**Hand-over note: trolley tug, customer visit**

The customer makes handling equipment and sells it to factories from a catalogue. Its buyers still push heavy castor trolleys by hand. They want a battery tug that fetches a trolley and moves it by itself, and that a worker can take over with a tiller. The plan is 120 a year, at a works cost below €15,000 each.

**The work**
- Trolleys weigh up to 4,000 kg, on swivel castors. Starting one takes up to 3,924 N; rolling takes about 2 % of its weight.
- 3 km/h on dry sealed concrete.
- A 7° dock ramp with a 1,000 kg trolley.
- 30 minutes of full-load driving per shift. Recharge overnight (10 hours) from the 24 V, 15 A chargers that buyers already own.

**The trolleys (fixed)**
- A steel end tube, 40 to 60 mm high and up to 60 mm deep, with its underside 230 to 260 mm above the floor.
- Behind the tube, a space 500 mm wide and 400 mm deep is free down to the floor. Above it, nothing stands within 100 mm of its outer face.
- The tube accepts up to 1,350 kg of upward load.

**Size**
- At most 750 mm wide, and 1,200 mm long when parked.
- Without a trolley it must turn round in a 2.2 m aisle.
- At most 450 kg, because of the buyers' goods lifts.

**Safety and surroundings**
- ISO 3691-4 for driverless trucks, and IP44 against splashes.
- Letting go of the tiller must stop the tug. An emergency stop must not let go of the trolley.
- The tiller must stand a 400 N push at its grips, at either end of its travel.

Battery, drives and electronics must be reachable without taking the tug apart. Processes and suppliers are open.

# The design

### Grip decides the layout

The starting pull is 3,924 N. A 385 kg tug weighs 385 × 9.81 = 3,777 N, so it would spin its wheel even at a friction of 1. The grip has to come from ballast or from the trolley.

| Choice | Option | At the brief's limits | Result |
|---|---|---|---|
| Grip | Ballast | 5.7 kN on the drive wheel is 581 kg | Over 450 kg |
| | Lift the trolley's end tube | Up to 1,350 kg borrowed | Chosen |
| Drive | Two fixed wheels, 500 mm apart | Turning moment 1,962 × 0.5 = 1.0 kN m; two traction units | Weaker, and costs a second unit |
| | One steered wheel | 3,924 × 0.635 = 2.5 kN m | Chosen |
| Lift and clamp | Two electric screws | Each needs a motor, a brake and force sensing | More to buy |
| | Two cylinders on one pump | Pressure shows the force; valves hold it | Chosen |

The drive wheel stands 200 mm behind the front face. Two legs run under the trolley to rollers 635 mm further back. The jaw lies between, 243 mm ahead of the rollers, and takes 11.9 kN from the trolley, so it puts 11.9 × 243/635 = 4.6 kN on the drive wheel. With the tug's own weight, less what the pull lifts off, I estimate 5.7 kN. Full pull then needs a friction of 3,924/5,700 = 0.69.

The rollers stand close to the centre line, so two sprung castors steady the front corners. At the foot of a 7° ramp a castor that has swung forward rises 155 × tan 7° = 19 mm. It has 22 mm of travel, so the drive wheel stays down.

### Traction and steering

- **Traction:** the pull needs 3,924 × 0.115 = 451 N m at the 230 mm wheel. A 2 kW motor through 40:1 gives 260 N m continuously and 560 N m at peak; the gearbox is rated 700 N m. Full pull is therefore for starting only. At 3 km/h the motor turns at about 2,770 rpm.
- **Steering:** scrubbing the 75 mm tyre under the jaw's share and the tug's whole weight, 4.6 + 3.8 = 8.4 kN, takes about 0.6 × 8,400 × 0.075/4 = 95 N m. The gearmotor gives 1.27 × 50 × 92/18 × 0.75 = 243 N m. The wheel turns ±90°, so the tug can pivot about its rollers.
- **Packaging:** the motor stands upright on the steering axis. The 282 mm slewing ring fits between two main plates 292 mm apart. That leaves a bay on each side, for the battery and for the electronics.

### Taking hold of the tube

The lift's 40 mm cylinder loses 0.58 kN to its return spring and 0.35 kN to the carriage. Its pressure switch stops it at 102 bar, with 12.82 − 0.93 = 11.9 kN on the tube. Its own relief valve opens at 112 bar, at 14.07 − 0.93 = 13.1 kN; the pump's, set at 130 bar for the clamp, would allow 15.4 kN on a tube that accepts 13.2. With less than 10 bar between switch and valve, the valve might open first and the tug never be cleared to tow.

A 32 mm cylinder presses a top jaw down with 9.2 kN. At a friction of 0.6 the four rubber pads hold (21.1 + 9.2) × 0.6 × 0.122 = 2.2 kN m of yaw.

The load hangs 88 mm behind the mast. Its moment, shared by followers 180 mm apart, and a straight 3.9 kN push put about 5 kN on each lower follower. Full yaw adds about 7 kN. Acetal pucks take the side load.

With the jaw down, its lip is at 220 mm and the upper pads are at 331 mm. Every tube in the brief passes between them.

### Legs and chassis

With the lift at its relief valve, each of the four rollers carries an estimated 2.7 kN. At the leg's root that bends 5.4 kN × 295 mm = 1.6 kN m into a channel with a 20 mm spine, about 35 MPa. The legs pry on the chassis: 10.8 × 295/97 = 33 kN, shared by the four front M12 screws of six.

### The tiller

The arm hinges 775 mm above the floor and swivels ±60°. Two sensors release the brake only between 20° and 66° from upright, and a gas spring lifts the arm out of that zone. A 400 N push at the grips bends the 30 mm hollow spindle by 211 N m, or 92 MPa. With the arm upright, the stop's edge sees 192 N m/26.5 mm = 7.2 kN on 36 mm², or 200 MPa.

### Materials and processes at 120 a year

The cost aim rules out casting tools and special drives. The frame is cut, folded and welded; the drives are catalogue units.

| Pieces | Material | Process | What it asks of the shape |
|---|---|---|---|
| Main plates, back plate, drive deck | S355, 12 to 15 mm | Laser, weld | Tabs with 0.2 mm play; ring seat machined after welding |
| Covers, hood, hatches | S235, 2 to 3 mm | Laser, fold | Few bends; clinch nuts in thin sheet |
| Corner posts | S235 bar | Saw, drill, tap | Plain lengths |
| Leg spines; leg channels | S355; S235 | Laser; channels folded | Axle holes reamed after welding |
| Mast guides | S355 channel | Saw, mill | 47.5 mm tracks for 47 mm followers |
| Carriage cheeks, lugs | S355 | Laser, weld | Pairs reamed in line |
| Roller tyres on S355 hubs | TPU | Mould onto the hub | Grooves; crown as draft |
| Pins and axles | 42CrMo4 | Turn | Hexagon to hold them by |
| Swivel housing, spacers | 11SMnPb30 | Turn | Seats open to each end |
| Steering pinion | 16MnCr5 | Hob, harden, grind | Bore ground last |
| Side pucks; jaw pads | Acetal; NBR | Turn; cut from sheet | Simple outlines |
| Electronics plate | Aluminium 5052-H32 | Laser, drill, tap | One flat plate |

Bought: traction motor, gearbox, brake, slewing ring, steering gearmotor, castors, bearings, cylinders, power pack, gas spring, tiller head, scanner, depth camera, navigation computer, controllers and batteries.

### Leads that must move

The motor's leads double back in a rolling loop in front of it, so they follow ±90° without winding up. The tiller's leads run down the 18 mm bore of its spindle. The clamp's hose hangs in a loop behind the body. The battery's plug on the front isolates both poles when pulled.

### Assembly and service

1. Weld and machine the chassis; fit legs, castors and the tiller's swivel.
2. Fit the power pack, raise the drive unit from below, and lower in the steering gearmotor.
3. Lower the carriage into the mast.
4. Mount the electronics, deck and tiller, then the battery and covers.

The steering gearmotor lifts out under a lid in the deck. Hatches open both side bays, and the battery slides out sideways once the right side panel and shoulder cover are off.

### Check against the brief

- **120 a year:** not shown. The processes suit ten a month, but the hours for welding and assembly must be worked out.
- **4,000 kg, 3,924 N:** torque met, for starts only. Grip to be tested; a damp floor will not give 0.69. At the 0.6 taken for scrubbing the wheel lacks 3,924/0.6 − 5,700 = 840 N. That is 86 kg of ballast over the wheel, and the weight limit leaves 450 − 385 = 65 kg, less the leads and oil. Set 30 mm ahead of the front face, ballast counts (835 + 30)/635 = 1.36 times, so 63 kg would do: 8 litres of steel that still need a place, clear of the scanner's view and the front's fittings. Even all 65 kg there would serve only down to 3,924/(5,700 + 870) = 0.60.
- **3 km/h:** met; rolling a full trolley takes 4,448 × 9.81 × 0.02 × 0.115 = 100 N m against 260.
- **7° ramp, 1,000 kg:** torque met, with the ballast 1,448 × 9.81 × 0.142 × 0.115 = 232 N m against 260. Grip, and the clamp's pitch at the ramp's foot, to be tested.
- **30 minutes:** about 0.5 kWh of the battery's 1.8 kWh; to be tested.
- **Overnight charge:** met; 75 Ah/15 A = 5 hours plus the final stage.
- **Trolley tube and free space:** met. The leg tips reach 321 mm past the tube's middle, of 400, and the legs are 396 mm wide over their screws, of 500. The top jaw reaches at most 68 mm in from the tube's outer face, of 100.
- **1,350 kg on the tube:** to be tested; the switch stops the lift at 11.9 kN and its relief valve at 13.1, against 13.2. The test must show the valve's spread, and whether bumps open it on the way.
- **Width:** met, 678 mm over the hatch screws, of 750.
- **Parked length:** met, 992 mm from plug handle to leg tips, of 1,200.
- **2.2 m aisle:** met, 1.88 m circle.
- **450 kg:** 385 kg estimated, without leads and oil; to be weighed. The ballast makes it 448 kg. The 35 mm² leads, about 8.6 m in all, hold 8.6 × 0.31 = 2.7 kg of copper, which takes it over the limit; two more scanners add 2.3 kg, and the oil comes on top. So the frame must lose weight before the ballast goes on.
- **Tiller, 400 N:** to be tested, above all the arm's thin wall at the lower stop.
- **Release stops the tug:** to be tested. Fully down, the gas spring gives 18 N m against 11 N m of weight.
- **Trolley held in a stop:** met; the seat valves close without current.
- **Access:** met for reach, with covers unscrewed; to change the drive unit the tug must be raised.
- **Fetching a trolley by itself:** missed until the scanners of the next point are on; without them the tug must not reverse without a worker. A sensor confirms the tube in the jaw, but can't see it on the way in. So a depth camera behind the right rear wall looks back, with its lenses 398 mm above the floor. At its nearest range of 300 mm it sees 300 × tan 29° = 166 mm below them, and the middle of the lowest tube lies 148 mm below. The last 190 mm to the seat go by the drive's encoder. This approach is to be tested.
- **ISO 3691-4:** missed. One scanner at the left front corner does not guard the space behind the body when reversing, nor the right side when the tug pivots. A safety scanner at the right rear corner must cover both, with another at the left if the mast hides part of the path; their fields must shrink, at a crawl, to let the tug back under a trolley.
- **IP44:** missed by the body; the covers meet with seams of 1 to 2 mm, which let in a 1 mm wire, and have no gaskets. Gaskets must close every gap into the side bays, and into the motor's bay above the drive deck, which holds the computer, save baffled vents low and high for the battery's gas, screened against the same wire; the electronics' heat then needs checking.
- **€15,000:** not costed; prices for the bought units and the frame must be added up before release.

Other weak spots: full pull at 90° of lock would ask 2.5 kN m of a clamp that holds 2.2, and load the followers hard. So the controller must cut the pull as the wheel turns, which isn't programmed yet. Up to 45° it would allow all of it, which asks 3,924 × 0.635 × sin 45° = 1.8 kN m; from there it would hold that moment, with the pull falling as 1/sin of the angle to 2,800 N at 90°. But the pads' friction also carries the pull's straight part, 2.8 kN at 45°, which leaves 2.2 − 2.8 × 0.122 = 1.9 kN m. That is too close on an assumed friction: the pads' grip must be measured, and the limit set from it. With the wheel past 45°, a full trolley may not start; the customer must still say whether starts within 45° will do. Without a trolley, a hard side push leans the tug by an estimated 5° onto a castor's stop. At 400 N on the grips the left castor takes about 400 × 1,255/224 = 2.2 kN, but it is rated 150 kg, or 1.5 kN, so both must be stronger.

The ballast and the lighter frame, the stronger castors, the scanners at the back, the gaskets and the vents are not in the model that follows. All of them hold up its release; the grip test comes first, and sets the ballast.

design.py (build123d, millimetres) builds the pieces and their assembly, and ends with product, the parts list, where each made piece names the folder of its shop programs. Its other words: bodies: what moves as one, the first standing still; joins: how the copies of a body hold; joints: a tree, each at 0 in the pose drawn; stops: copies that meet at the end of a range; loops: pins that close a linkage; couples: gears, screws, belts and cables; rolls: how it runs on the floor; springs: their two ends; cables: drawn only; order: each copy with the way it comes from, and how far; show: about six seconds of the product at work; along: threaded on before the wire is fixed; carries: the load of its use; yearly: how many are made in a year; spec: the ratings, loads, sizes and flows of such a product; drives: what moves each axis; tools: tool points with their payload; unit: two parts of one bought reducer or screw. Part 1 of 5:

FILE: design.py
"""Automated trolley tug with tiller: one steered drive wheel, two roller legs and a hydraulic coupling that lifts and clamps.

Sizes are in the tug's own frame: x runs across the front face, y from that face toward the legs, z up from the floor.
TUG sets this frame on the floor, with the front face looking along +x.
"""
import math
from functools import cache

from build123d import *


# ---------------------------------------------------------------- body and covers
HALF, DEPTH, HEIGHT = 330, 418, 730
PANEL, SKIN, GAP = 3, 2, 1                  # yellow panels, black covers, seams
SIDE = HALF - SKIN                          # outer face of a side panel
INSIDE = SIDE - PANEL
UNDER = HEIGHT - PANEL                      # underside of the deck
CREASE_Z, SLOPE_X, FLANGE_X = 688, 234, 204  # shoulder: lower crease, upper crease, edge under the deck
SLOPE = math.atan2(UNDER - CREASE_Z, HALF - SLOPE_X)
SHOULDER_Z, HORN_Z, SIDE_TOP = 548, 641, 565
HATCH_Y, HATCH_Z, HATCH_RUN = (94, 406), 578, 86
SKIRT_Z, SIDE_Z = 50, 38                    # lower edges of the front and side panels
SEAM_LEFT_Z, SEAM_RIGHT_Z, SEAM_LOW_Z, SEAM_LEFT_X, SEAM_RIGHT_X = 488, 475, 338, -137, 141
HOOD_X, HOOD_OUT, HOOD_BACK, HOOD_KNEE_Z, HOOD_BROW_Z, GUARD_Z = -216, 48, 55, 351, 285, 42
SCAN_Z, SCAN_REACH = (170, 185), 245        # the long slot
WINDOW_Z, WINDOW_X, WINDOW_Y = (204, 235), -278, 34
SKID_Y, SKID_HOLES, SKID_HOLE_Z = 297, 64, 47
RIB_X = 152                                 # main plates, eyes, lugs and the front screws lie on these lines
RIB_SCREW_Z = (160, 460, 671)
CORNER_SCREW_X, CORNER_SCREW_Z = 313, (100, 602)
SIDE_SCREW_Y, SIDE_SCREW_Z, HATCH_SCREW = (24, 394), (140, 474), (388, 597)
REAR_SCREW_X, REAR_SCREW_Z = 288, (140, 500)
SIGN_HOLE_X, GROMMET_HOLE, CLINCH_HOLE = 73, 12, 6.4
STOP_Z, SWITCH_HOLE = 609, 22.3             # 22 mm panel switches, IEC 60947-5-1
BLANKS, BLANK_D = [(23, 557), (55, 557)], 20
LUG_Z, LUG_OUT, LUG_H, LUG_T = 246, 31, 44, 6
KNOCKOUT_X, KNOCKOUT_D = 121, 32
GLAND_AT, PLUG_X, PLUG_Z, PLUG_SCREW_Z = (191, 680), 222, 499, (506, 530)
SOCKET_LEAD_Z, PLUG_LEAD_Z, PLUG_SLOT, PLUG_SLOT_Z = 518, 560, (28, 46), 565
POCKET_X, POCKET_W, POCKET_OUT, POCKET_Z, POCKET_TILT, POCKET_LEAD_Z = 222, 57, 54, (340, 446), 16, 398
EYE_Y, EYE_Z, EYE_R, EYE_HOLE, EYE_BOLT_X, EYE_BOLT_Z = 49, 751, 27, 26, 25, 695
BEACON_AT, BEACON_SCREWS, KEY_AT = (-180, 341), 70, (-178, 98)
CONSOLE_X, CONSOLE_W, CONSOLE_Y, CONSOLE_Z = 170, 122, (132, 218, 302), 812
DISPLAY, DISPLAY_SCREWS, DISPLAY_UP, CONSOLE_LEAD_AT = 102, 80, 56, (183, 195)
DECK_SCREW_Y, SHOULDER_SCREW_X, SHOULDER_SCREW_Y = (85, 430), 216, (85, 400)
LID_AT, LID, LID_OPENING, LID_SCREWS = (0, 368), (210, 176), (196, 136), (170, 158)
HATCH_SILL_Z, HOOK_Y = HATCH_Z + 12, (135, 320)
BAFFLE, BAFFLE_TOP, BAFFLE_SCREWS, DRAIN_AT = [(-324, 250), (-287, 80)], 280, [(68, 128), (68, 190)], (-306, 60)

# ---------------------------------------------------------------- chassis
PLATE = 12
BAY, RIB_OUT = RIB_X - PLATE / 2, RIB_X + PLATE / 2
BACK_Y, RIB_Z, BEAM_Z, BEAM_X = 457, 60, 665, 192
REAR = BACK_Y + PLATE
EYES_Y = EYE_Y, BACK_Y - PLATE
FLOOR_Z, FLOOR_T, WALL_Y, WALL_T = 100, 10, 410, 5
POST_W, POST_D, POST_R, POST_TOP, WING_Z, WING_T = 20, 30, 3, 680, 440, 6
LOOM_WINDOW = (200, 400, 600, 700)
FOOT_Y, FOOT_Z, FOOT_T = (400, 540), 110, 15
FOOT_TOP = FOOT_Z + FOOT_T
LEG_BOLTS = [(s * x, y) for x, y in ((70, 443), (125, 443), (125, 517)) for s in (-1, 1)]
CASTOR_AT, CASTOR_HOLES, CASTOR_R, CASTOR_TRAIL = [(-224, 84), (254, 70)], (60, 80), 25, 25    # the left one stands inboard of the scanner
CASTOR_HINGE, CASTOR_CROWN_Z, CASTOR_SWING = (-22, -55), -18, (0, 25)    # preloaded at its full height; the wheel rises 22, for the foot of a 7 degree ramp
CASTOR_SPRING_X, CASTOR_SPRING_Y, CASTOR_SPRING_D, CASTOR_SPRING_L, CASTOR_WIRE = 29, 23, 18, 50, 2.5
TAB_PLAY = 0.2                              # round the tabs that locate a plate for welding

# ---------------------------------------------------------------- legs
LEG_X, LEG_W, LEG_T, LEG_BEND, LEG_TOP, LEG_TIP = 116, 128, 8, 12, 112, 913
CROSS_Y, CROSS_W, CROSS_H, CROSS_WALL, CROSS_HALF, CROSS_HOLE, CAP_T = 420, 120, 60, 5, 289, 14, 5
LEG_ROOT, CROSS_Z = CROSS_Y + CROSS_W, FOOT_Z - FOOT_T - CROSS_H
LEG_SLOT_Y, LEG_HOLES, CHEEK_BOLTS = (840, 890), [(783, 72), (752, 70), (760, 36), (730, 34)], [(590, 52), (660, 52)]
SPINE_T, ROLLER_Y, ROLLER_R, ROLLER_W, ROLLER_X, ROLLER_CROWN, HUB_R = 20, 835, 40, 42, 12, 0.3, 32
HUB_GROOVES, HUB_GROOVE = (7, 19, 31), (4, 1.5)

# ---------------------------------------------------------------- steered drive
STEER_Y, WHEEL_R, WHEEL_W, RIM_R, WHEEL_PCD = 200, 115, 75, 85, 80
HELICAL, BEVEL, LAY_X = 5, 8, 70
RING_Z, RING_H, SEAT_Z, SEAT_D, MOTOR_HOLE, DRIVE_T = 303, 32, 340, 216, 164, 15
DRIVE_Z = SEAT_Z - 2
DRIVE_TOP = DRIVE_Z + DRIVE_T
DRIVE_FRONT, DRIVE_TAB_Y, DRIVE_TAB = STEER_Y - 145, (135, 325), 50
INNER_PCD, OUTER_PCD, MOTOR_PCD, MOTOR_SPIGOT, BRAKE_PCD, ENCODER_PCD = 194, 240, 140, 90, 96, 48
MODULE, RING_TEETH, PINION_TEETH, BACKLASH, PINION_W, GEARHEAD_RATIO = 3, 92, 18, 0.2, 28, 50
PINION_Y = STEER_Y + MODULE * (RING_TEETH + PINION_TEETH) / 2
GEARHEAD_PILOT, GEARHEAD_PCD, GEARHEAD_FLANGE, GEARHEAD_FLANGE_T = 80, 100, 90, 10    # 80 mm planetary gearhead with a square flange
PINION_BORE, KEY_W, KEYWAY = 20, 6, 12.8    # key DIN 6885 6 x 6
MOTOR_L, BRAKE_L, ENCODER_L, FINGER_Z = 220, 44, 26, 372
STOP_R, STOP_ANGLE, DRIVE_LEAD_AT, HOME_T = 118, 104, (105, 425), 8
POWER_D, LOOP_IN, LOOP_OUT = 11, 66, 135    # 35 mm2 leads; the motor's leads wrap it at one radius and reach their cleat at the other
LOOP_TURN, LOOP_R = 255, 60                 # tied into an upright band, they double back in the free room in front of the motor
LOOP_LEADS, CLEAT_SCREW_Z = [(POWER_D, 531), (POWER_D, 544), (POWER_D, 557), (5, 568), (5, 576)], (517, 586)    # diameter and height of each
STAY_L, SPLASH_R, SPLASH_GAP, SPLASH_STAYS = -HOOD_X - RIB_OUT, 143, 60, [(s * 125, y) for y in (75, 350) for s in (-1, 1)]
SPLASH_Z = DRIVE_Z - STAY_L - PANEL

# ---------------------------------------------------------------- coupling
GUIDE, GUIDE_TRACK, GUIDE_X, GUIDE_L, GUIDE_HOLE = (70, 35, 12), 47.5, 109, 510, 28    # stock channel, milled to the track of KR 47 followers
LIFT_Y, STROKE, PIN_D, PIN_Z, CLEVIS_X = REAR + GUIDE[0] / 2, 125, 20, (160, 425), 10.5
CHEEK_X, CHEEK_T, FOLLOWER_Z, BOSS_BAR = 50, 20, (205, 385), 35
PUCK_Z, PUCK_D, PUCK_PLAY, PUCK_GRIP = (250, 462), 30, 0.3, 16
FACE_Y, FACE_W, JAW_Z, JAW_W, JAW_T, JAW_FLOOR, JAW_WALL, JAW_LIP, JAW_FLARE = 542, 300, 170, 350, 10, 96, 70, 52, 30
JAW_Y, JAW_PAD, JAW_PAD_T, JAW_PAD_X = FACE_Y + 50, (96, 48), 6, 122
SEAT_TOP = JAW_Z + JAW_T + JAW_PAD_T        # the trolley's tube lies here
CLAMP_OPEN, TOP_JAW_T, CLAMP_L = 145, 15, 255    # it closes on tubes 25 to 100 high
TOP_JAW_Z = SEAT_TOP + CLAMP_OPEN + JAW_PAD_T
SLIDER_Z, SLIDER_GAP, SLIDER_X, SLIDER_SCREW_UP, SLIDE_WASHER_T = TOP_JAW_Z + TOP_JAW_T, 3, 128, (40, 110), 2.8
SLIDER_Y, CLAMP_RISE = FACE_Y + JAW_T + SLIDER_GAP, JAW_Y - FACE_Y - JAW_T
CLAMP_PIN_Z = SLIDER_Z + CLAMP_RISE + CLAMP_L, SLIDER_Z + CLAMP_RISE
FACE_TOP = CLAMP_PIN_Z[0] + 28
SENSOR_X, SENSOR_Z, SEAT_SENSOR_AT, PORT_UP = CHEEK_X + CHEEK_T / 2, (190, 575), (-135, 205), 37
PACK_AT, PACK_SCREW_Z, HOSE_AT, HOSE_D, HOSE_HOLE, CLAMP_HOSE_AT = (240, 168), (140, 196), (390, 270), 12, 24, (-240, 470)

# ---------------------------------------------------------------- tiller
TILLER_Y, PIVOT_Z, TILLER_DOWN = 172, 775, 75    # fully down it swings clear over the lifting eyes
ARM_HALF, ARM_FRONT, ARM_BACK = 40, -34, 28     # about the pivot
ARM_KNEE, ARM_NECK, ARM_TOP, ARM_SEAM, CAP_LEAN = 213, 279, 301, -16, 15
ARM_STOP_Z, ARM_SLOT, BACK_LOW = 90, 26, 15
ACCESS_SCREWS = [(s * 27, z) for s in (-1, 1) for z in (136, 201)]
STRUT_X, STRUT_LOW, STRUT_HIGH, STRUT_LUG_T, STRUT_PIN_FLATS = 23, (-45, -12), (-4, 191), 8, 16
STRUT_L = math.dist(STRUT_LOW, STRUT_HIGH)
FORK_X, FORK_T, DISC_Z, DISC_T, DISC_R, BOSS_D = 21, 6, 732, 8, 56, 28
FORK_HOLE, BOSS_BORE, SPINDLE_D, SPINDLE_BORE, ROTOR_SEAT, ROTOR_SCREW_DOWN = 12, 18, 30, 18, 24, 35
FLANGE_T, TILLER_PLATE_T, TILLER_TAB, HOUSING_D, HOUSING_BODY, HOUSING_L, HOUSING_PCD, ANGLE_PCD = 9, 8, 60, 66, 76, 46, 112, 66
SWIVEL_TURN, SWIVEL_STOP_R, SWIVEL_STOP_ARC, SWIVEL_STOP_W, SWIVEL_STOP_PLAY, ARM_BLOCK_T = 60, 43, 30, 8, 0.6, 8
REST_AT, REST = (-5, -44), (20, 16)
DRIVE_ZONE, ARM_SENSOR_R, ARM_SENSOR_ANGLE, HEAD_SCREW_UP = (20, 66), 22.5, -45, (32, 72)
TILLER_LEADS = {"head": (7, 0, 4), "arm stop": (4, 0, -5), "arm 1": (3, -5.5, -1), "arm 2": (3, 5.5, -1)}    # diameter and place in the spindle
HEAD_AT, HEAD_LEAN, THROTTLE_AT = (0, 160, 1068), 17, (1, 196)

# ---------------------------------------------------------------- battery and electrics
BLOCK, CASE_Y, CASE_T, CASE_TOP, CASE_SCREW_Y, CASE_SCREW_Z = (128, 320, 215), 209, 2, 592, 140, 572
FOAM_T, FOAM_FITTED = 6, 4                  # foam strips take up the blocks' tolerance in all three ways
SLIDE_T, SLIDE_Y, RAIL_Y, RAIL_T, HANDLE_SCREWS = 2, 148, 120, 8, 256
CASE_Z = FLOOR_Z + FLOOR_T + SLIDE_T
TIER = BLOCK[2] + CASE_T + FOAM_FITTED
SCANNER_AT, SCANNER_SCREWS, BRACKET_Y, BRACKET_T, BRACKET_SCREWS = (-272, 8), (60, 50), 60, 5, [(92, 232), (92, 272)]
SCANNER_Z, HOOD_STAY_AT, STAY_TUBE = 252, (16, 290), (12, 2)
CARRIER_T, CARRIER_SCREWS = 8, [(52, 466), (368, 312), (368, 578), (58, 640)]
CARRIER_X = -RIB_OUT - CARRIER_T
# name: (y, z of its middle on the electronics plate, screw pitch along y and z)
DEVICES = {"traction": (140, 378, 166, 126), "contactor": (274, 372, 0, 84), "fuse": (348, 385, 0, 96),
           "steering": (122, 530, 116, 84), "converter": (238, 525, 0, 88), "safety": (135, 645, 116, 0)}
BOARD_AT, BOARD, BOARD_T, BOARD_SCREWS, BOARD_LIFT = (326, 515), (100, 80), 1.6, (90, 70), 6
BOARD_PLUGS = {"supply": (32, -29), "inputs": (-25, -29), "beacon": (-33, 29), "horn": (-10, 29)}
COMPUTER_AT, COMPUTER_SCREWS, HORN_AT = (-15, 640), (170, 60), (60, 520)
CAMERA_Z, CAMERA_GAP, CAMERA_SIZE = 380, 5, (90, 36, 36)    # on a shelf behind the right rear wall
CAMERA_PLUG, CAMERA_SCREWS = (0, 18, 48), [(-20, 18), (20, 18)]

ROLLER_SEAT, SWIVEL_SEAT, TAPER_W = 46.985, 54.98, 17    # 47 M7 for 6204, 55 M7 for 32006
COLLAR_T, SOCKET_KEY, SOCKET_DEPTH, SOCKET_PILOT = 6, 8, 6, (7.9, 9)    # a hexagon key holds each pin while its nut is turned
PITCH = {3: 0.5, 4: 0.7, 5: 0.8, 6: 1, 8: 1.25, 10: 1.5, 12: 1.75}
CLEAR = {3: 3.4, 4: 4.5, 5: 5.5, 6: 6.6, 8: 9, 10: 11, 12: 13.5}
BOTH = (-1, 1)
ON = (Align.CENTER, Align.CENTER, Align.MIN)
BELOW = (Align.CENTER, Align.CENTER, Align.MAX)
CUT = Mode.SUBTRACT


# ---------------------------------------------------------------- sketching aids
def outline(*corners):
    """A face through corners (x, y), or (x, y, radius) where the corner is rounded."""
    points, spans = [Vector(c[0], c[1]) for c in corners], []
    for k, (c, p) in enumerate(zip(corners, points)):
        a, b = (points[k - 1] - p).normalized(), (points[(k + 1) % len(points)] - p).normalized()
        r, half = c[2] if len(c) > 2 else 0, math.radians(a.get_angle(b)) / 2
        spans.append((p + a * (r / math.tan(half)), p + (a + b).normalized() * (r / math.sin(half) - r), p + b * (r / math.tan(half))) if r else (p,))
    edges = []
    for span, following in zip(spans, spans[1:] + spans[:1]):
        if len(span) == 3:
            edges.append(Edge.make_three_point_arc(*span))
        if (following[0] - span[-1]).length > 1e-6:
            edges.append(Edge.make_line(span[-1], following[0]))
    face = Face(Wire(edges))
    return face if face.normal_at().Z > 0 else -face


def window(x0, x1, y0, y1, r=0):
    return outline((x0, y0, r), (x1, y0, r), (x1, y1, r), (x0, y1, r))


def folded(line, t, r):
    """The section of a folded sheet: one face follows line, the metal lies to its left, r is the inside radius."""
    points = [Vector(*p) for p in line]
    ways = [(b - a).normalized() for a, b in zip(points, points[1:])]
    near, far = [], []
    for p, a, b in zip(points, ways[:1] + ways, ways + ways[-1:]):
        turn = a.cross(b).Z
        q = p + Vector(-a.Y - b.Y, a.X + b.X) * (t / (1 + a.dot(b)))
        radii = (0, 0) if abs(turn) < 1e-9 else (r + t, r) if turn > 0 else (r, r + t)
        near.append((p.X, p.Y, radii[0]))
        far.append((q.X, q.Y, radii[1]))
    return outline(*near, *far[::-1])


def mirrored(half):
    """The corners of an outline that is symmetric about x = 0, from those of its right half."""
    return [*half, *[(-c[0], *c[1:]) for c in half[::-1]]]


def polar(r, degrees, about=(0, 0)):
    return about[0] + r * math.cos(math.radians(degrees)), about[1] + r * math.sin(math.radians(degrees))


def bolt_circle(pcd, count, start=0, about=(0, 0)):
    return [polar(pcd / 2, start + k * 360 / count, about) for k in range(count)]


def grid(dx, dy, about=(0, 0)):
    return [(about[0] + x, about[1] + y) for x in sorted({-dx / 2, dx / 2}) for y in sorted({-dy / 2, dy / 2})]


def holes(d, places):
    """Round holes in the sketch that is being drawn."""
    with Locations(*places):
        Circle(d / 2, mode=CUT)


def turned(*profile):
    """The body that a half section (r, z) sweeps about z."""
    return Solid.revolve(Plane.XZ * outline(*profile), 360, Axis.Z)


def blind_tap(d, depth):
    """A tapped blind hole from z = 0 down, with the drill's run-out and point."""
    core, deep = round(d - PITCH[d], 1) / 2, depth + 3 * PITCH[d]
    return turned((0, 0), (d / 2, 0), (d / 2, -depth), (core, -depth), (core, -deep), (0, -deep - core / math.tan(math.radians(59))))


def block(x0, x1, y0, y1, z0, z1, mode=Mode.ADD):
    """A box between limits, in the part that is being built."""
    with Locations((min(x0, x1), min(y0, y1), min(z0, z1))):
        Box(abs(x1 - x0), abs(y1 - y0), abs(z1 - z0), align=Align.MIN, mode=mode)


def pegs(d, length, places, mode=Mode.ADD):
    """Cylinders that rise from places, in the part that is being built."""
    with Locations(*places):
        Cylinder(d / 2, length, align=ON, mode=mode)


def teeth(count, backlash):
    """An involute spur gear of the steering's module, 20 degrees, with a tooth on +x."""
    pitch = MODULE * count / 2
    base, tip, root = pitch * math.cos(math.radians(20)), pitch + MODULE, pitch - 1.25 * MODULE
    involute = lambda r: math.degrees(math.tan(math.acos(base / r)) - math.acos(base / r))
    half = lambda r: math.degrees((math.pi * MODULE - 2 * backlash) / (4 * pitch)) + involute(pitch) - involute(max(r, base))
    low, edges = max(base, root), []
    for k in range(count):
        middle = k * 360 / count
        at = lambda r, side: polar(r, middle + side * half(r))
        for side in BOTH:
            edges.append(Edge.make_three_point_arc(at(low, side), at((low + tip) / 2, side), at(tip, side)))
            if low > root:
                edges.append(Edge.make_line(at(root, side), at(low, side)))
        edges.append(Edge.make_line(at(tip, -1), at(tip, 1)))
        edges.append(Edge.make_line(at(root, 1), polar(root, middle + 360 / count - half(root))))
    face = Face(Wire(edges))
    return face if face.normal_at().Z > 0 else -face


# ---------------------------------------------------------------- placing aids
LEFT, RIGHT, FORE, AFT, DOWN, UP = (-1, 0, 0), (1, 0, 0), (0, -1, 0), (0, 1, 0), (0, 0, -1), (0, 0, 1)


def at(point, way=UP):
    """A place at point whose z axis points along way."""
    return Location(Plane(point, x_dir=AFT if abs(way[0]) > 0.9 else RIGHT, z_dir=way))


def upright(y, t=0, side=1):
    """For a plate drawn as seen from the front: it lies from y to y + t. side -1 turns it over, for the left."""
    return Location(Plane((0, y + t * (side > 0), 0), x_dir=(side, 0, 0), z_dir=(0, -side, 0)))


def lengthwise(x, t=0):
    """For a plate drawn as seen from the right, t thick, with its middle plane at x."""
    return at((x - t / 2, 0, 0), RIGHT)


def on_carrier(y, z):
    return Location(Plane((CARRIER_X, y, z), x_dir=FORE, z_dir=LEFT))


def spot(place, x=0, y=0, z=0):
    return tuple((place * Pos(x, y, z)).position)


def under_shoulder(x, below):
    """The height of a line that runs so far under the shoulder's slope."""
    return CREASE_Z + (HALF - x) * math.tan(SLOPE) - below / math.cos(SLOPE)


TUG = Rot(0, 0, 90)
STEER = Pos(0, STEER_Y, 0)
AXLE = at((0, STEER_Y, WHEEL_R), RIGHT)
MOTOR = Pos(0, STEER_Y, RING_Z)
GEARHEAD = Pos(0, PINION_Y, DRIVE_TOP)
SWIVEL = Pos(0, TILLER_Y, 0)
ARM = Pos(0, TILLER_Y, PIVOT_Z)
CAP = Location((0, ARM_BACK, ARM_KNEE + 2.5), (CAP_LEAN, 0, 0))   # the arm's sloping back, about the pivot
LEAN = Rot(HEAD_LEAN, 0, 0)
HEAD = Pos(HEAD_AT)
THROTTLE = HEAD * LEAN * Pos(0, *THROTTLE_AT)
STRUT = ARM * Location((STRUT_X, *STRUT_LOW), (-math.degrees(math.atan2(STRUT_HIGH[0] - STRUT_LOW[0], STRUT_HIGH[1] - STRUT_LOW[1])), 0, 0))
CONSOLE = Pos(CONSOLE_X, 0, HEIGHT)
CONSOLE_TILT = math.degrees(math.atan2(CONSOLE_Z - HEIGHT - SKIN, CONSOLE_Y[1] - CONSOLE_Y[0]))
FASCIA = Location((0, CONSOLE_Y[0], SKIN), (CONSOLE_TILT, 0, 0)) * Pos(0, DISPLAY_UP, 0)   # on the console
POCKET = Pos(POCKET_X, 0, 0)
POCKET_TOP = Location((0, 0, POCKET_Z[1]), (POCKET_TILT, 0, 0))   # on the pocket
CASE = Pos(RIB_OUT, CASE_Y, CASE_Z)
PACK = Pos(-RIB_OUT, *PACK_AT)
LIFT = Pos(0, LIFT_Y, PIN_Z[0])
CLAMP = Location((0, JAW_Y, CLAMP_PIN_Z[0]), (180, 0, 0))
COMPUTER = at((COMPUTER_AT[0], BACK_Y, COMPUTER_AT[1]), FORE)
CAMERA = Pos(-CLAMP_HOSE_AT[0], WALL_Y + WALL_T + CAMERA_GAP, CAMERA_Z)


# ================================================================ chassis
def make_main_plate():
    """One of the two plates that wall in the drive; covers screw into its edges."""
    with BuildPart() as plate:
        with BuildSketch():
            add(outline((PANEL, RIB_Z, 5), (FOOT_Y[0] - 40, RIB_Z, 20), (FOOT_Y[0] - 1, FOOT_Z - 10), (FOOT_Y[0] - 1, FOOT_TOP), (BACK_Y, FOOT_TOP),
                        (BACK_Y, UNDER), (PANEL, UNDER)))
            add(window(EYE_Y - PLATE, EYE_Y + PLATE + 1, BEAM_Z, UNDER), mode=CUT)
            add(window(EYES_Y[1] - 1, BACK_Y, BEAM_Z, UNDER), mode=CUT)
            add(window(*LOOM_WINDOW, 20), mode=CUT)
            add(window(0, 20, LUG_Z - LUG_H / 2, LUG_Z + LUG_H / 2), mode=CUT)
            with Locations(*[(y, DRIVE_Z + DRIVE_T / 2) for y in DRIVE_TAB_Y]):
                Rectangle(DRIVE_TAB + 2 * TAB_PLAY, DRIVE_T + 2 * TAB_PLAY, mode=CUT)
            with Locations((TILLER_Y, UNDER)):
                Rectangle(TILLER_TAB + 2 * TAB_PLAY, 2 * TILLER_PLATE_T, mode=CUT)
            holes(HOSE_HOLE, [HOSE_AT])
            holes(CLEAR[10], [(PACK_AT[0], z) for z in PACK_SCREW_Z])
            holes(CLEAR[5], [HOOD_STAY_AT])
            holes(8, [*BRACKET_SCREWS, *grid(2 * CASE_SCREW_Y, 0, (CASE_Y, CASE_SCREW_Z))])
            holes(6, [*CARRIER_SCREWS, HORN_AT, *BAFFLE_SCREWS, *[(STEER_Y, z) for z in CLEAT_SCREW_Z]])
        extrude(amount=PLATE)
        with Locations(*[at((PANEL, z, PLATE / 2), LEFT) for z in RIB_SCREW_Z], *[at((y, UNDER, PLATE / 2), AFT) for y in DECK_SCREW_Y]):
            add(blind_tap(6, 13), mode=CUT)
    return plate.part


EYE_BOLTS = [p for s in BOTH for p in grid(2 * EYE_BOLT_X, 0, (s * RIB_X, EYE_BOLT_Z))]


def make_back_plate():
    with BuildPart() as plate:
        with BuildSketch():
            add(outline(*mirrored([(RIB_OUT + 8, FOOT_TOP), (RIB_OUT + 8, BEAM_Z - 30, 20), (BEAM_X, BEAM_Z, 10), (BEAM_X, UNDER, 3)])))
            holes(CLEAR[10], EYE_BOLTS)
            holes(24, [(0, PIN_Z[0] + PORT_UP)])
            holes(12, [(SENSOR_X, z) for z in SENSOR_Z])    # M12 x 1 for the end sensors
            holes(5, grid(*COMPUTER_SCREWS, COMPUTER_AT))
        extrude(amount=PLATE)
    return plate.part


def make_eye_beam():
    with BuildPart() as beam:
        with BuildSketch():
            add(window(-BEAM_X, BEAM_X, BEAM_Z, UNDER, 3))
            holes(CLEAR[10], EYE_BOLTS)
        extrude(amount=PLATE)
    return beam.part


def make_foot_plate():
    with BuildPart() as plate:
        with BuildSketch():
            add(outline(*mirrored([(RIB_OUT, FOOT_Y[0]), (RIB_OUT, WALL_Y + 10), (RIB_OUT + 10, WALL_Y + 20), (RIB_OUT + 10, FOOT_Y[1], 15)])))
            holes(CLEAR[12], LEG_BOLTS)
        extrude(amount=FOOT_T)
    return plate.part


STOP_POSTS = [polar(STOP_R, -90 + s * STOP_ANGLE, (0, STEER_Y)) for s in BOTH]


def make_drive_deck():
    """Tabbed into the main plates. The slewing ring's seat and the steering gearhead's bore are machined in the welded chassis."""
    with BuildPart() as deck:
        with BuildSketch():
            add(window(-BAY, BAY, DRIVE_FRONT, BACK_Y))
            with Locations(*[(0, y) for y in DRIVE_TAB_Y]):
                Rectangle(2 * RIB_OUT - 4, DRIVE_TAB)
            holes(MOTOR_HOLE, [(0, STEER_Y)])
            holes(GEARHEAD_PILOT, [(0, PINION_Y)])
            holes(20, [DRIVE_LEAD_AT])
            holes(CLEAR[10], bolt_circle(INNER_PCD, 8, 22.5, (0, STEER_Y)))
            holes(10, STOP_POSTS)
            holes(6, [*SPLASH_STAYS, *bolt_circle(GEARHEAD_PCD, 4, 45, (0, PINION_Y))])
        extrude(amount=DRIVE_T)
        pegs(SEAT_D, SEAT_Z - DRIVE_Z, [(0, STEER_Y)], CUT)
    return deck.part


def make_tiller_plate():
    with BuildPart() as plate:
        with BuildSketch():
            Rectangle(2 * BAY, 140)
            Rectangle(2 * RIB_OUT - 4, TILLER_TAB)
            holes(HOUSING_D, [(0, 0)])
            holes(6, bolt_circle(HOUSING_PCD, 4, 45))
            half = SWIVEL_TURN + SWIVEL_STOP_ARC / 2 - math.degrees(SWIVEL_STOP_PLAY / SWIVEL_STOP_R)
            SlotArc(Edge.make_circle(SWIVEL_STOP_R, start_angle=90 - half, end_angle=90 + half), SWIVEL_STOP_W + 2 * SWIVEL_STOP_PLAY, mode=CUT)
        extrude(amount=TILLER_PLATE_T)
    return plate.part


def make_left_floor():
    with BuildPart() as floor:
        with BuildSketch():
            add(outline((-RIB_OUT, PANEL + 1), (-RIB_OUT, WALL_Y), (-INSIDE, WALL_Y), (-INSIDE, PANEL - HOOD_OUT, 4), (HOOD_X - PANEL, PANEL - HOOD_OUT, 4),
                        (HOOD_X - PANEL, PANEL + 1)))
            holes(8, grid(*CASTOR_HOLES, CASTOR_AT[0]))
            holes(FLOOR_T, [DRAIN_AT])
        extrude(amount=FLOOR_T)
    return floor.part


def make_right_floor():
    front, post_x = 2 * PANEL + 1, INSIDE - POST_W
    with BuildPart() as floor:
        with BuildSketch():
            add(outline((RIB_OUT, front), (post_x, front), (post_x, 2 * PANEL + POST_D), (INSIDE, 2 * PANEL + POST_D), (INSIDE, WALL_Y), (RIB_OUT, WALL_Y)))
            holes(8, grid(*CASTOR_HOLES, CASTOR_AT[1]))
        extrude(amount=FLOOR_T)
    return floor.part


def make_rear_wall():
    edge = INSIDE - 4
    with BuildPart() as wall:
        with BuildSketch():
            add(outline((RIB_OUT, SKIRT_Z + 10), (edge, SKIRT_Z + 10, 3), (edge, under_shoulder(edge, 3), 3), (SLOPE_X - 1, UNDER - 3), (RIB_OUT, UNDER - 3)))
            holes(5, [(REAR_SCREW_X, z) for z in REAR_SCREW_Z])
            holes(HOSE_HOLE, [(-CLAMP_HOSE_AT[0], CLAMP_HOSE_AT[1])])
        extrude(amount=WALL_T)
    return wall.part


def make_camera_shelf():
    """Welded to the right rear wall; the camera stands on it."""
    with BuildPart() as shelf:
        with BuildSketch():
            add(outline((-32, -CAMERA_GAP), (32, -CAMERA_GAP), (32, 32, 6), (-32, 32, 6)))
            holes(CLEAR[5], CAMERA_SCREWS)
        extrude(amount=WALL_T)
    return shelf.part


def make_front_wing():
    """Ties a front post to the main plate."""
    with BuildPart() as wing:
        with BuildSketch():
            add(window(RIB_OUT, INSIDE - POST_W, WING_Z, BEAM_Z - 10))
            add(window(RIB_OUT + 25, INSIDE - POST_W - 25, WING_Z + 25, BEAM_Z - 35, 12), mode=CUT)
        extrude(amount=WING_T)
    return wing.part


def post(low, front_y, side_holes, front_holes=(), side=1):
    """A corner post of bright flat bar, from z = low up, tapped for the covers."""
    with BuildPart() as bar:
        with BuildSketch(Plane.XY.offset(low)):
            RectangleRounded(POST_W, POST_D, POST_R)
        extrude(amount=POST_TOP - low)
        pegs(6, POST_W, [at((-POST_W / 2, y - front_y - POST_D / 2, z), RIGHT) for y, z in side_holes], CUT)
        for z in front_holes:
            with Locations(at((side * (CORNER_SCREW_X - INSIDE + POST_W / 2), -POST_D / 2, z), FORE)):
                add(blind_tap(6, 13), mode=CUT)
    return bar.part


def make_rear_post():
    return post(FLOOR_Z + FLOOR_T, WALL_Y - POST_D, [*[(SIDE_SCREW_Y[1], z) for z in SIDE_SCREW_Z], HATCH_SCREW])


def make_left_post():
    return post(WING_Z, 2 * PANEL, [(SIDE_SCREW_Y[0], SIDE_SCREW_Z[1])], CORNER_SCREW_Z[1:], -1)


def make_right_post():
    return post(FLOOR_Z - 20, 2 * PANEL, [(SIDE_SCREW_Y[0], z) for z in SIDE_SCREW_Z], CORNER_SCREW_Z)


def make_front_lug():
    """A lashing lug that stands through the front panels."""
    with BuildPart() as lug:
        with BuildSketch():
            add(outline((20, -LUG_H / 2), (20, LUG_H / 2), (0, LUG_H / 2), (-LUG_OUT, 7, 10), (-LUG_OUT, -7, 10), (0, -LUG_H / 2)))
            holes(13, [(-16, 0)])
        extrude(amount=LUG_T)
    return lug.part


def make_skid():
    """Stops the body from tipping; a wear block can be bolted to its holes."""
    with BuildPart() as skid:
        with BuildSketch():
            add(outline(*mirrored([(50, SIDE_Z - 3, 6), (50, FLOOR_Z)])))
            holes(CLEAR[10], grid(SKID_HOLES, 0, (0, SKID_HOLE_Z + 2)))
        extrude(amount=FLOOR_T)
    return skid.part


def hood_section(cheek):
    return folded([(-SIDE, HOOD_BACK - GAP / 2), (-SIDE, -HOOD_OUT), (HOOD_X, -HOOD_OUT), (HOOD_X, cheek)], PANEL, PANEL)


def make_corner_guard():
    with BuildPart() as guard:
        extrude(hood_section(-GAP / 2), SCAN_Z[0] - GUARD_Z)
    return guard.part


def make_guide():
    """A mast channel: cam followers run on its flanges, pucks on its web. The lower pin goes in through its hole, which lies below all that moves."""
    width, depth, wall = GUIDE
    with BuildPart() as guide:
        with BuildSketch():
            add(window(-width / 2, width / 2, 0, depth))
            add(window(-GUIDE_TRACK / 2, GUIDE_TRACK / 2, wall, depth), mode=CUT)
        extrude(amount=GUIDE_L)
        pegs(GUIDE_HOLE, wall, [at((0, 0, PIN_Z[0] - FOOT_TOP), AFT)], CUT)
    return guide.part


def pin_lug(rise):
    with BuildPart() as lug:
        with BuildSketch():
            add(outline((-24, -rise), (24, -rise), (24, 24, 24), (-24, 24, 24)))
            holes(PIN_D, [(0, 0)])
        extrude(amount=PLATE)
    return lug.part


def make_clevis_lug():
    return pin_lug(PIN_Z[0] - FOOT_TOP)


def make_lifting_eye():
    neck, foot = UNDER - EYE_Z - 3, BEAM_Z - EYE_Z + 5
    with BuildPart() as eye:
        with BuildSketch():
            add(outline(*mirrored([(BEAM_X - RIB_X, foot, 5), (BEAM_X - RIB_X, neck - 12, 5), (EYE_R, neck), (EYE_R, EYE_R, EYE_R)])))
            holes(EYE_HOLE, [(0, 0)])
            holes(10, grid(2 * EYE_BOLT_X, 0, (0, EYE_BOLT_Z - EYE_Z)))
        extrude(amount=PLATE)
    return eye.part


# ================================================================ covers
CORNER_SCREWS = [(RIB_X, RIB_SCREW_Z[2]), (CORNER_SCREW_X, CORNER_SCREW_Z[1])]


def make_upper_panel():
    edge, top = SIDE - 5, UNDER - SKIN - 0.5
    nick = [(SLOPE_X + 1, under_shoulder(SLOPE_X + 1, 2.5)), (SLOPE_X - 1, top - 7), (SLOPE_X - 4, top - 6), (SLOPE_X - 2.5, top)]
    crown = [(edge, HORN_Z + GAP), (SIDE - 0.5, HORN_Z + GAP), (SIDE - 0.5, under_shoulder(SIDE - 0.5, 2.5), 3), *nick, (FLANGE_X - 1, top),
             (FLANGE_X - 1, UNDER - 0.5)]
    with BuildPart() as panel:
        with BuildSketch():
            add(outline(*mirrored(crown), (-edge, SEAM_LEFT_Z + GAP / 2, 2), (SEAM_LEFT_X + GAP / 2, SEAM_LEFT_Z + GAP / 2, 2),
                        (SEAM_LEFT_X + GAP / 2, SEAM_LOW_Z + GAP, 2),
                        (SEAM_RIGHT_X - GAP, SEAM_LOW_Z + GAP, 2), (SEAM_RIGHT_X - GAP, SEAM_RIGHT_Z + GAP / 2, 2), (edge, SEAM_RIGHT_Z + GAP / 2, 2)))
            holes(CLEAR[6], [(s * x, z) for s in BOTH for x, z in CORNER_SCREWS])
            holes(CLEAR[5], [*grid(2 * SIGN_HOLE_X, 0, (0, RIB_SCREW_Z[2])), *[(PLUG_X, z) for z in PLUG_SCREW_Z]])
            holes(SWITCH_HOLE, [(0, STOP_Z), GLAND_AT])
            holes(BLANK_D, BLANKS)
            with Locations((PLUG_X, SOCKET_LEAD_Z)):
                SlotOverall(28, 12, mode=CUT)
            with Locations((PLUG_X, PLUG_SLOT_Z)):
                RectangleRounded(*PLUG_SLOT, 6, mode=CUT)
        extrude(amount=PANEL)
    return panel.part


def lug_slot(side):
    return window(side * RIB_X - LUG_T / 2 - 1.5, side * RIB_X + LUG_T / 2 + 1.5, LUG_Z - LUG_H / 2 - 1.5, LUG_Z + LUG_H / 2 + 1.5, 1.5)


def make_lower_panel():
    with BuildPart() as panel:
        with BuildSketch():
            add(outline((HOOD_X + 1.5, SKIRT_Z, 2), (SEAM_RIGHT_X - GAP, SKIRT_Z, 2), (SEAM_RIGHT_X - GAP, SEAM_LOW_Z - GAP / 2, 2),
                        (SEAM_LEFT_X - GAP / 2, SEAM_LOW_Z - GAP / 2, 2),
                        (SEAM_LEFT_X - GAP / 2, SEAM_LEFT_Z - GAP / 2, 2), (HOOD_X + 1.5, SEAM_LEFT_Z - GAP / 2, 2)))
            add(lug_slot(-1), mode=CUT)
            holes(CLEAR[6], [(-RIB_X, z) for z in RIB_SCREW_Z[:2]])
            holes(KNOCKOUT_D, grid(2 * KNOCKOUT_X, 0, (0, LUG_Z)))
        extrude(amount=PANEL)
    return panel.part


BUTTON_PLATE_SCREWS = grid(26, 0, (POCKET_X, POCKET_Z[1] - 22))


def make_front_strip():
    with BuildPart() as strip:
        with BuildSketch():
            add(window(SEAM_RIGHT_X + GAP, SIDE, SKIRT_Z, SEAM_RIGHT_Z - GAP / 2, 2))
            add(lug_slot(1), mode=CUT)
            holes(CLEAR[6], [*[(RIB_X, z) for z in RIB_SCREW_Z[:2]], (CORNER_SCREW_X, CORNER_SCREW_Z[0])])
            holes(CLEAR[5], BUTTON_PLATE_SCREWS)
            holes(GROMMET_HOLE, [(POCKET_X, POCKET_LEAD_Z)])
        extrude(amount=PANEL)
    return strip.part


def make_corner_plate():
    with BuildPart() as plate:
        with BuildSketch():
            add(outline((139, 595, 4), (322, 595, 4), (322, 681, 4), (231, 718, 4), (139, 718, 4)))
            add(window(PLUG_X - 17, PLUG_X + 17, 590, 600, 1.5), mode=CUT)
            holes(CLEAR[6], CORNER_SCREWS)
            holes(SWITCH_HOLE, [GLAND_AT])
        extrude(amount=PANEL)
    return plate.part


def make_pocket():
    """The wedge under the reset button: a slanted face with two sides, welded to the strip."""
    top = spot(POCKET_TOP, 0, -POCKET_OUT + 1, -7.5)
    lean = math.degrees(math.atan2(-top[1], top[2] - POCKET_Z[0]))
    face = Location((0, 0, POCKET_Z[0]), (lean, 0, 0))
    length = math.hypot(top[1], top[2] - POCKET_Z[0])
    with BuildPart() as pocket:
        with BuildSketch(Plane(face * Pos(0, 0, 7))):
            add(folded([(-POCKET_W / 2, 70), (-POCKET_W / 2, 0), (POCKET_W / 2, 0), (POCKET_W / 2, 70)], SKIN, SKIN))
        extrude(amount=length + 20)
        corners = [spot(face, 0, -1, 7), spot(face, 0, 7 * math.tan(math.radians(lean)), 7), spot(POCKET_TOP, 0, 0.6, -SKIN - 0.2),
                   spot(POCKET_TOP, 0, 9 - POCKET_OUT, -SKIN - 0.2), spot(face, 0, 4.5, length - 3), spot(face, 0, -1, length - 3)]
        with BuildSketch(Plane.YZ):
            add(outline(*[(min(y, 0), z) for _, y, z in corners]))
        extrude(amount=POCKET_W, both=True, mode=Mode.INTERSECT)
    return pocket.part


def make_button_plate():
    nose, lip = spot(POCKET_TOP, 0, -POCKET_OUT - 4)[1:], spot(POCKET_TOP, 0, -POCKET_OUT - 4, -14)[1:]
    with BuildPart() as plate:
        with BuildSketch(Plane.YZ):
            add(folded([(0, POCKET_Z[1] - 30), (0, POCKET_Z[1]), nose, lip], SKIN, SKIN))
        extrude(amount=POCKET_W / 2, both=True)
        with BuildSketch(Plane(POCKET_TOP)):    # the tail is narrower, to pass between the pocket's sides
            with Locations(*grid(POCKET_W, 0, (0, 8))):
                Rectangle(2 * SKIN + 1, 32)
        extrude(amount=10, both=True, mode=CUT)
        for side in BOTH:
            block(side * (POCKET_W / 2 - SKIN - 0.5), side * POCKET_W, -SKIN, 0, *POCKET_Z, CUT)
        pegs(SWITCH_HOLE, SKIN, [POCKET_TOP * Pos(0, -30, -SKIN)], CUT)
        pegs(CLINCH_HOLE, SKIN, [at((x - POCKET_X, 0, z), FORE) for x, z in BUTTON_PLATE_SCREWS], CUT)
    return plate.part


def side_blank():
    """The right side panel with both return flanges, about its outer face."""
    front, rear = -34, REAR_SCREW_X - SIDE - 14
    with BuildPart() as panel:
        extrude(folded([(front, PANEL), (0, PANEL), (0, DEPTH), (rear, DEPTH)], PANEL, PANEL), HORN_Z)
        with BuildSketch(Plane.YZ):
            add(outline((0, SKIRT_Z), (30, SKIRT_Z), (50, SIDE_Z), (SKID_Y - 50, SIDE_Z), (SKID_Y - 42, 60, 6), (SKID_Y + 42, 60, 6), (SKID_Y + 50, SIDE_Z),
                        (SKID_Y + 58, SIDE_Z),
                        (DEPTH - 8, SKIRT_Z), (DEPTH, SKIRT_Z), (DEPTH, HORN_Z), (372, HORN_Z, 3), (372, SIDE_TOP, 8), (80, SIDE_TOP, 8), (80, HORN_Z, 3),
                        (0, HORN_Z)))
        extrude(amount=60, both=True, mode=Mode.INTERSECT)
        pegs(CLEAR[6], PANEL, [at((0, y, SIDE_SCREW_Z[1]), LEFT) for y in SIDE_SCREW_Y] + [at((0, *HATCH_SCREW), LEFT)], CUT)
        pegs(CLEAR[6], PANEL, [at((CORNER_SCREW_X - SIDE, PANEL, z), AFT) for z in CORNER_SCREW_Z], CUT)
        pegs(CLEAR[5], PANEL, [at((REAR_SCREW_X - SIDE, DEPTH, z), FORE) for z in REAR_SCREW_Z], CUT)
    return panel.part


def make_right_panel():
    with BuildPart() as panel:
        add(side_blank())
        pegs(CLEAR[6], PANEL, [at((0, y, SIDE_SCREW_Z[0]), LEFT) for y in SIDE_SCREW_Y], CUT)
    return panel.part


def make_left_panel():
    with BuildPart() as panel:
        add(side_blank())
        mirror(about=Plane.YZ, mode=Mode.REPLACE)
        block(0, 60, 0, HOOD_BACK + GAP / 2, 0, SEAM_LEFT_Z + GAP / 2, CUT)
        block(0, PANEL, 0, SCAN_REACH, *SCAN_Z, CUT)
    return panel.part


def make_hood():
    """The scanner's hood above the slot: side, face and cheek in one piece."""
    top = SEAM_LEFT_Z - GAP / 2
    toe = HOOD_BROW_Z + 2 * PANEL * (HOOD_KNEE_Z - HOOD_BROW_Z) / HOOD_OUT
    with BuildPart() as hood:
        extrude(hood_section(HOOD_STAY_AT[0] + 10), top)
        with BuildSketch(Plane.YZ):
            add(outline((-HOOD_OUT, SCAN_Z[1]), (HOOD_BACK, SCAN_Z[1]), (HOOD_BACK, top), (0, top), (0, HOOD_KNEE_Z), (2 * PANEL - HOOD_OUT, toe),
                        (2 * PANEL - HOOD_OUT, HOOD_BROW_Z), (-HOOD_OUT, HOOD_BROW_Z)))
        extrude(amount=-HALF, mode=Mode.INTERSECT)
        block(HOOD_X - PANEL, HOOD_X, -1, HOOD_BACK, HOOD_KNEE_Z - 8, top, CUT)
        with BuildSketch(Plane.XZ.offset(-WINDOW_Y)):
            add(window(-HALF - 10, WINDOW_X, *WINDOW_Z, 3))
        extrude(amount=WINDOW_Y + HOOD_OUT, mode=CUT)
        pegs(CLEAR[6], PANEL, [at((-SIDE, SIDE_SCREW_Y[0], SIDE_SCREW_Z[1]), RIGHT)], CUT)
        pegs(CLINCH_HOLE, PANEL, [at((HOOD_X, *HOOD_STAY_AT), LEFT)], CUT)
    return hood.part


def make_hood_front():
    """The hood's slope and its upright above, welded in between side and cheek."""
    toe = (0.5 * HOOD_OUT / (HOOD_KNEE_Z - HOOD_BROW_Z) + 1.3 - HOOD_OUT, HOOD_BROW_Z + 2.3)
    with BuildPart() as front:
        with BuildSketch(Plane.YZ.offset(-INSIDE)):
            add(folded([(0, SEAM_LEFT_Z - GAP / 2), (0, HOOD_KNEE_Z), toe], PANEL, PANEL))
        extrude(amount=INSIDE + HOOD_X - PANEL)
        block(HOOD_X - PANEL, HOOD_X - 0.5, 0, PANEL, HOOD_KNEE_Z + 4, SEAM_LEFT_Z - GAP / 2)
    return front.part


def on_slope(run, out=0):
    """A point (x, z) so far up the right shoulder's slope from its crease, and so far off its face."""
    return HALF - run * math.cos(SLOPE) + out * math.sin(SLOPE), CREASE_Z + run * math.sin(SLOPE) + out * math.cos(SLOPE)


def make_right_shoulder():
    with BuildPart() as cover:
        with BuildSketch(Plane.XZ):
            add(folded([(HALF, SHOULDER_Z), (HALF, CREASE_Z), (SLOPE_X, UNDER), (FLANGE_X, UNDER)], SKIN, SKIN))
        extrude(amount=-DEPTH)
        block(SIDE, HALF, 0, 7, SHOULDER_Z, HORN_Z, CUT)
        block(SIDE, HALF, DEPTH - 4, DEPTH, SHOULDER_Z, HORN_Z, CUT)
        with BuildSketch(Plane.XZ.offset(-HATCH_Y[0] - 12)):    # the opening under the hatch
            add(outline((HALF + 5, HATCH_SILL_Z), (HALF + 5, CREASE_Z + 10), on_slope(HATCH_RUN - 12, 5), on_slope(HATCH_RUN - 12, -8),
                        (SIDE - 8, HATCH_SILL_Z)))
        extrude(amount=-(HATCH_Y[1] - HATCH_Y[0] - 42), mode=CUT)
        pegs(CLEAR[6], SKIN, [at((HALF, *HATCH_SCREW), LEFT)], CUT)
        pegs(CLINCH_HOLE, SKIN, [(SHOULDER_SCREW_X, y, UNDER - SKIN) for y in SHOULDER_SCREW_Y], CUT)
    return cover.part


def make_left_shoulder():
    with BuildPart() as cover:
        add(make_right_shoulder())
        mirror(about=Plane.YZ, mode=Mode.REPLACE)
    return cover.part


def make_right_hatch():
    with BuildPart() as hatch:
        with BuildSketch(Plane.XZ.offset(-HATCH_Y[0])):
            add(folded([on_slope(HATCH_RUN), (HALF, CREASE_Z), (HALF, HATCH_Z)], PANEL, 2 * SKIN))
        extrude(amount=HATCH_Y[0] - HATCH_Y[1])
        fillet([e for e in hatch.edges() if abs(e.length - PANEL) < 1e-4], 6)
        pegs(CLEAR[6], PANEL, [at((HALF, *HATCH_SCREW), RIGHT)], CUT)
    return hatch.part


def make_left_hatch():
    with BuildPart() as hatch:
        add(make_right_hatch())
        mirror(about=Plane.YZ, mode=Mode.REPLACE)
    return hatch.part


def make_hatch_hook():
    """Welded inside a hatch, it hangs over the sill of the shoulder's opening: the hatch stays until it is lifted."""
    sill, throat = HATCH_SILL_Z + 0.3, SIDE - 0.5
    with BuildPart() as hook:
        with BuildSketch():
            add(outline((HALF, sill), (HALF, sill + 18), (throat - 6, sill + 18, 4), (throat - 6, sill - 10, 1), (throat - 2, sill - 10), (throat, sill - 6),
                        (throat, sill)))
        extrude(amount=PANEL)
    return hook.part


def make_scan_baffle():
    """Walls the scanner's slot off from the left bay, just outside its field; what splashes in drains through the floor."""
    (back, corner), low = BAFFLE, FLOOR_Z + FLOOR_T + 1
    with BuildPart() as baffle:
        with BuildSketch(Plane.XY.offset(low)):
            add(folded([back, corner, (-RIB_OUT - SKIN, corner[1]), (-RIB_OUT - SKIN, BAFFLE_SCREWS[0][0] - 11)], SKIN, SKIN))
        extrude(amount=BAFFLE_TOP - low)
        with BuildSketch(Plane((*corner, SCANNER_Z - 42), x_dir=Vector(back) - Vector(corner))):    # its cross wall passes under the scanner's bracket
            add(window(-200, 10, -200, 10))
        extrude(amount=BAFFLE_TOP, mode=CUT)
        pegs(CLEAR[6], SKIN, [at((-RIB_OUT, *p), LEFT) for p in BAFFLE_SCREWS], CUT)
    return baffle.part


CONSOLE_SCREWS = [(0, CONSOLE_Y[0] - 11), (0, CONSOLE_Y[2] + 11)]
DECK_SCREWS = [(s * RIB_X, y) for s in BOTH for y in DECK_SCREW_Y]
SHOULDER_SCREWS = [(s * SHOULDER_SCREW_X, y) for s in BOTH for y in SHOULDER_SCREW_Y]
DECK_NUTS = [*[(CONSOLE_X + x, y) for x, y in CONSOLE_SCREWS], *grid(*LID_SCREWS, LID_AT)]


def make_deck():
    with BuildPart() as deck:
        with BuildSketch():
            add(outline(*mirrored([(SLOPE_X - 1, 0, 2), (SLOPE_X - 1, DEPTH, 2), (RIB_OUT + 8, DEPTH, 5), (RIB_OUT + 8, REAR - 0.5, 2)])))
            with Locations(*[(s * RIB_X, y + PLATE / 2) for s in BOTH for y in EYES_Y]):
                Rectangle(2 * EYE_R + 2, PLATE + 2, mode=CUT)
            holes(2 * DISC_R - 14, [(0, TILLER_Y)])
            holes(SWITCH_HOLE, [KEY_AT])
            holes(16, [BEACON_AT])
            holes(GROMMET_HOLE, [CONSOLE_LEAD_AT])
            holes(CLEAR[6], DECK_SCREWS)
            holes(CLEAR[5], [*SHOULDER_SCREWS, *grid(0, BEACON_SCREWS, BEACON_AT)])
            holes(CLINCH_HOLE, DECK_NUTS)
            with Locations(LID_AT):
                RectangleRounded(*LID_OPENING, 10, mode=CUT)
        extrude(amount=PANEL)
    return deck.part

def make_service_lid():
    """The computer and the steering gearmotor with its pinion are unscrewed from above and lift out under it, with deck and tiller in place."""
    with BuildPart() as lid:
        with BuildSketch():
            RectangleRounded(*LID, 10)
            holes(CLEAR[5], grid(*LID_SCREWS))
        extrude(amount=SKIN)
    return lid.part


CONSOLE_RIDGE = [(CONSOLE_Y[2], SKIN), (CONSOLE_Y[1], CONSOLE_Z - HEIGHT), (CONSOLE_Y[0], SKIN)]


def make_console():
    with BuildPart() as console:
        with BuildSketch(Plane.YZ):
            add(folded([(CONSOLE_Y[2] + 20, SKIN), *CONSOLE_RIDGE, (CONSOLE_Y[0] - 20, SKIN)], SKIN, SKIN))
        extrude(amount=CONSOLE_W / 2, both=True)
        with BuildSketch(Plane(FASCIA)):
            RectangleRounded(68, 68, 6)
            with Locations(*grid(DISPLAY_SCREWS, DISPLAY_SCREWS)):
                Circle(CLEAR[4] / 2)
        extrude(amount=-SKIN, mode=CUT)
        pegs(CLEAR[5], SKIN, CONSOLE_SCREWS, CUT)
    return console.part


def make_console_cheek():
    (back, _), (ridge, top), (front, _) = CONSOLE_RIDGE
    with BuildPart() as cheek:
        with BuildSketch():
            add(outline((front - 2, 0.2), (back + 1.8, 0.2), (ridge, top, 2 * SKIN)))
        extrude(amount=SKIN)
    return cheek.part


# ================================================================ legs
def make_cross_beam():
    """Rectangular hollow section 120 x 60 x 5."""
    with BuildPart() as beam:
        with BuildSketch(Plane.YZ):
            RectangleRounded(CROSS_W, CROSS_H, 2 * CROSS_WALL)
            RectangleRounded(CROSS_W - 2 * CROSS_WALL, CROSS_H - 2 * CROSS_WALL, CROSS_WALL, mode=CUT)
        extrude(amount=CROSS_HALF, both=True)
        pegs(CROSS_HOLE, CROSS_H, [(x, y - CROSS_Y - CROSS_W / 2, 0) for x, y in LEG_BOLTS], CUT)    # room for the tap
    return beam.part


def make_beam_plate():
    with BuildPart() as plate:
        with BuildSketch():
            add(window(-CROSS_HALF, CROSS_HALF, CROSS_Y, LEG_ROOT, 2))
            holes(12, LEG_BOLTS)
        extrude(amount=FOOT_T)
    return plate.part


def make_beam_cap():
    with BuildPart() as cap:
        with BuildSketch():
            add(window(CROSS_Y, LEG_ROOT, CROSS_Z, FOOT_Z - 7, 3))
        extrude(amount=CAP_T)
    return cap.part
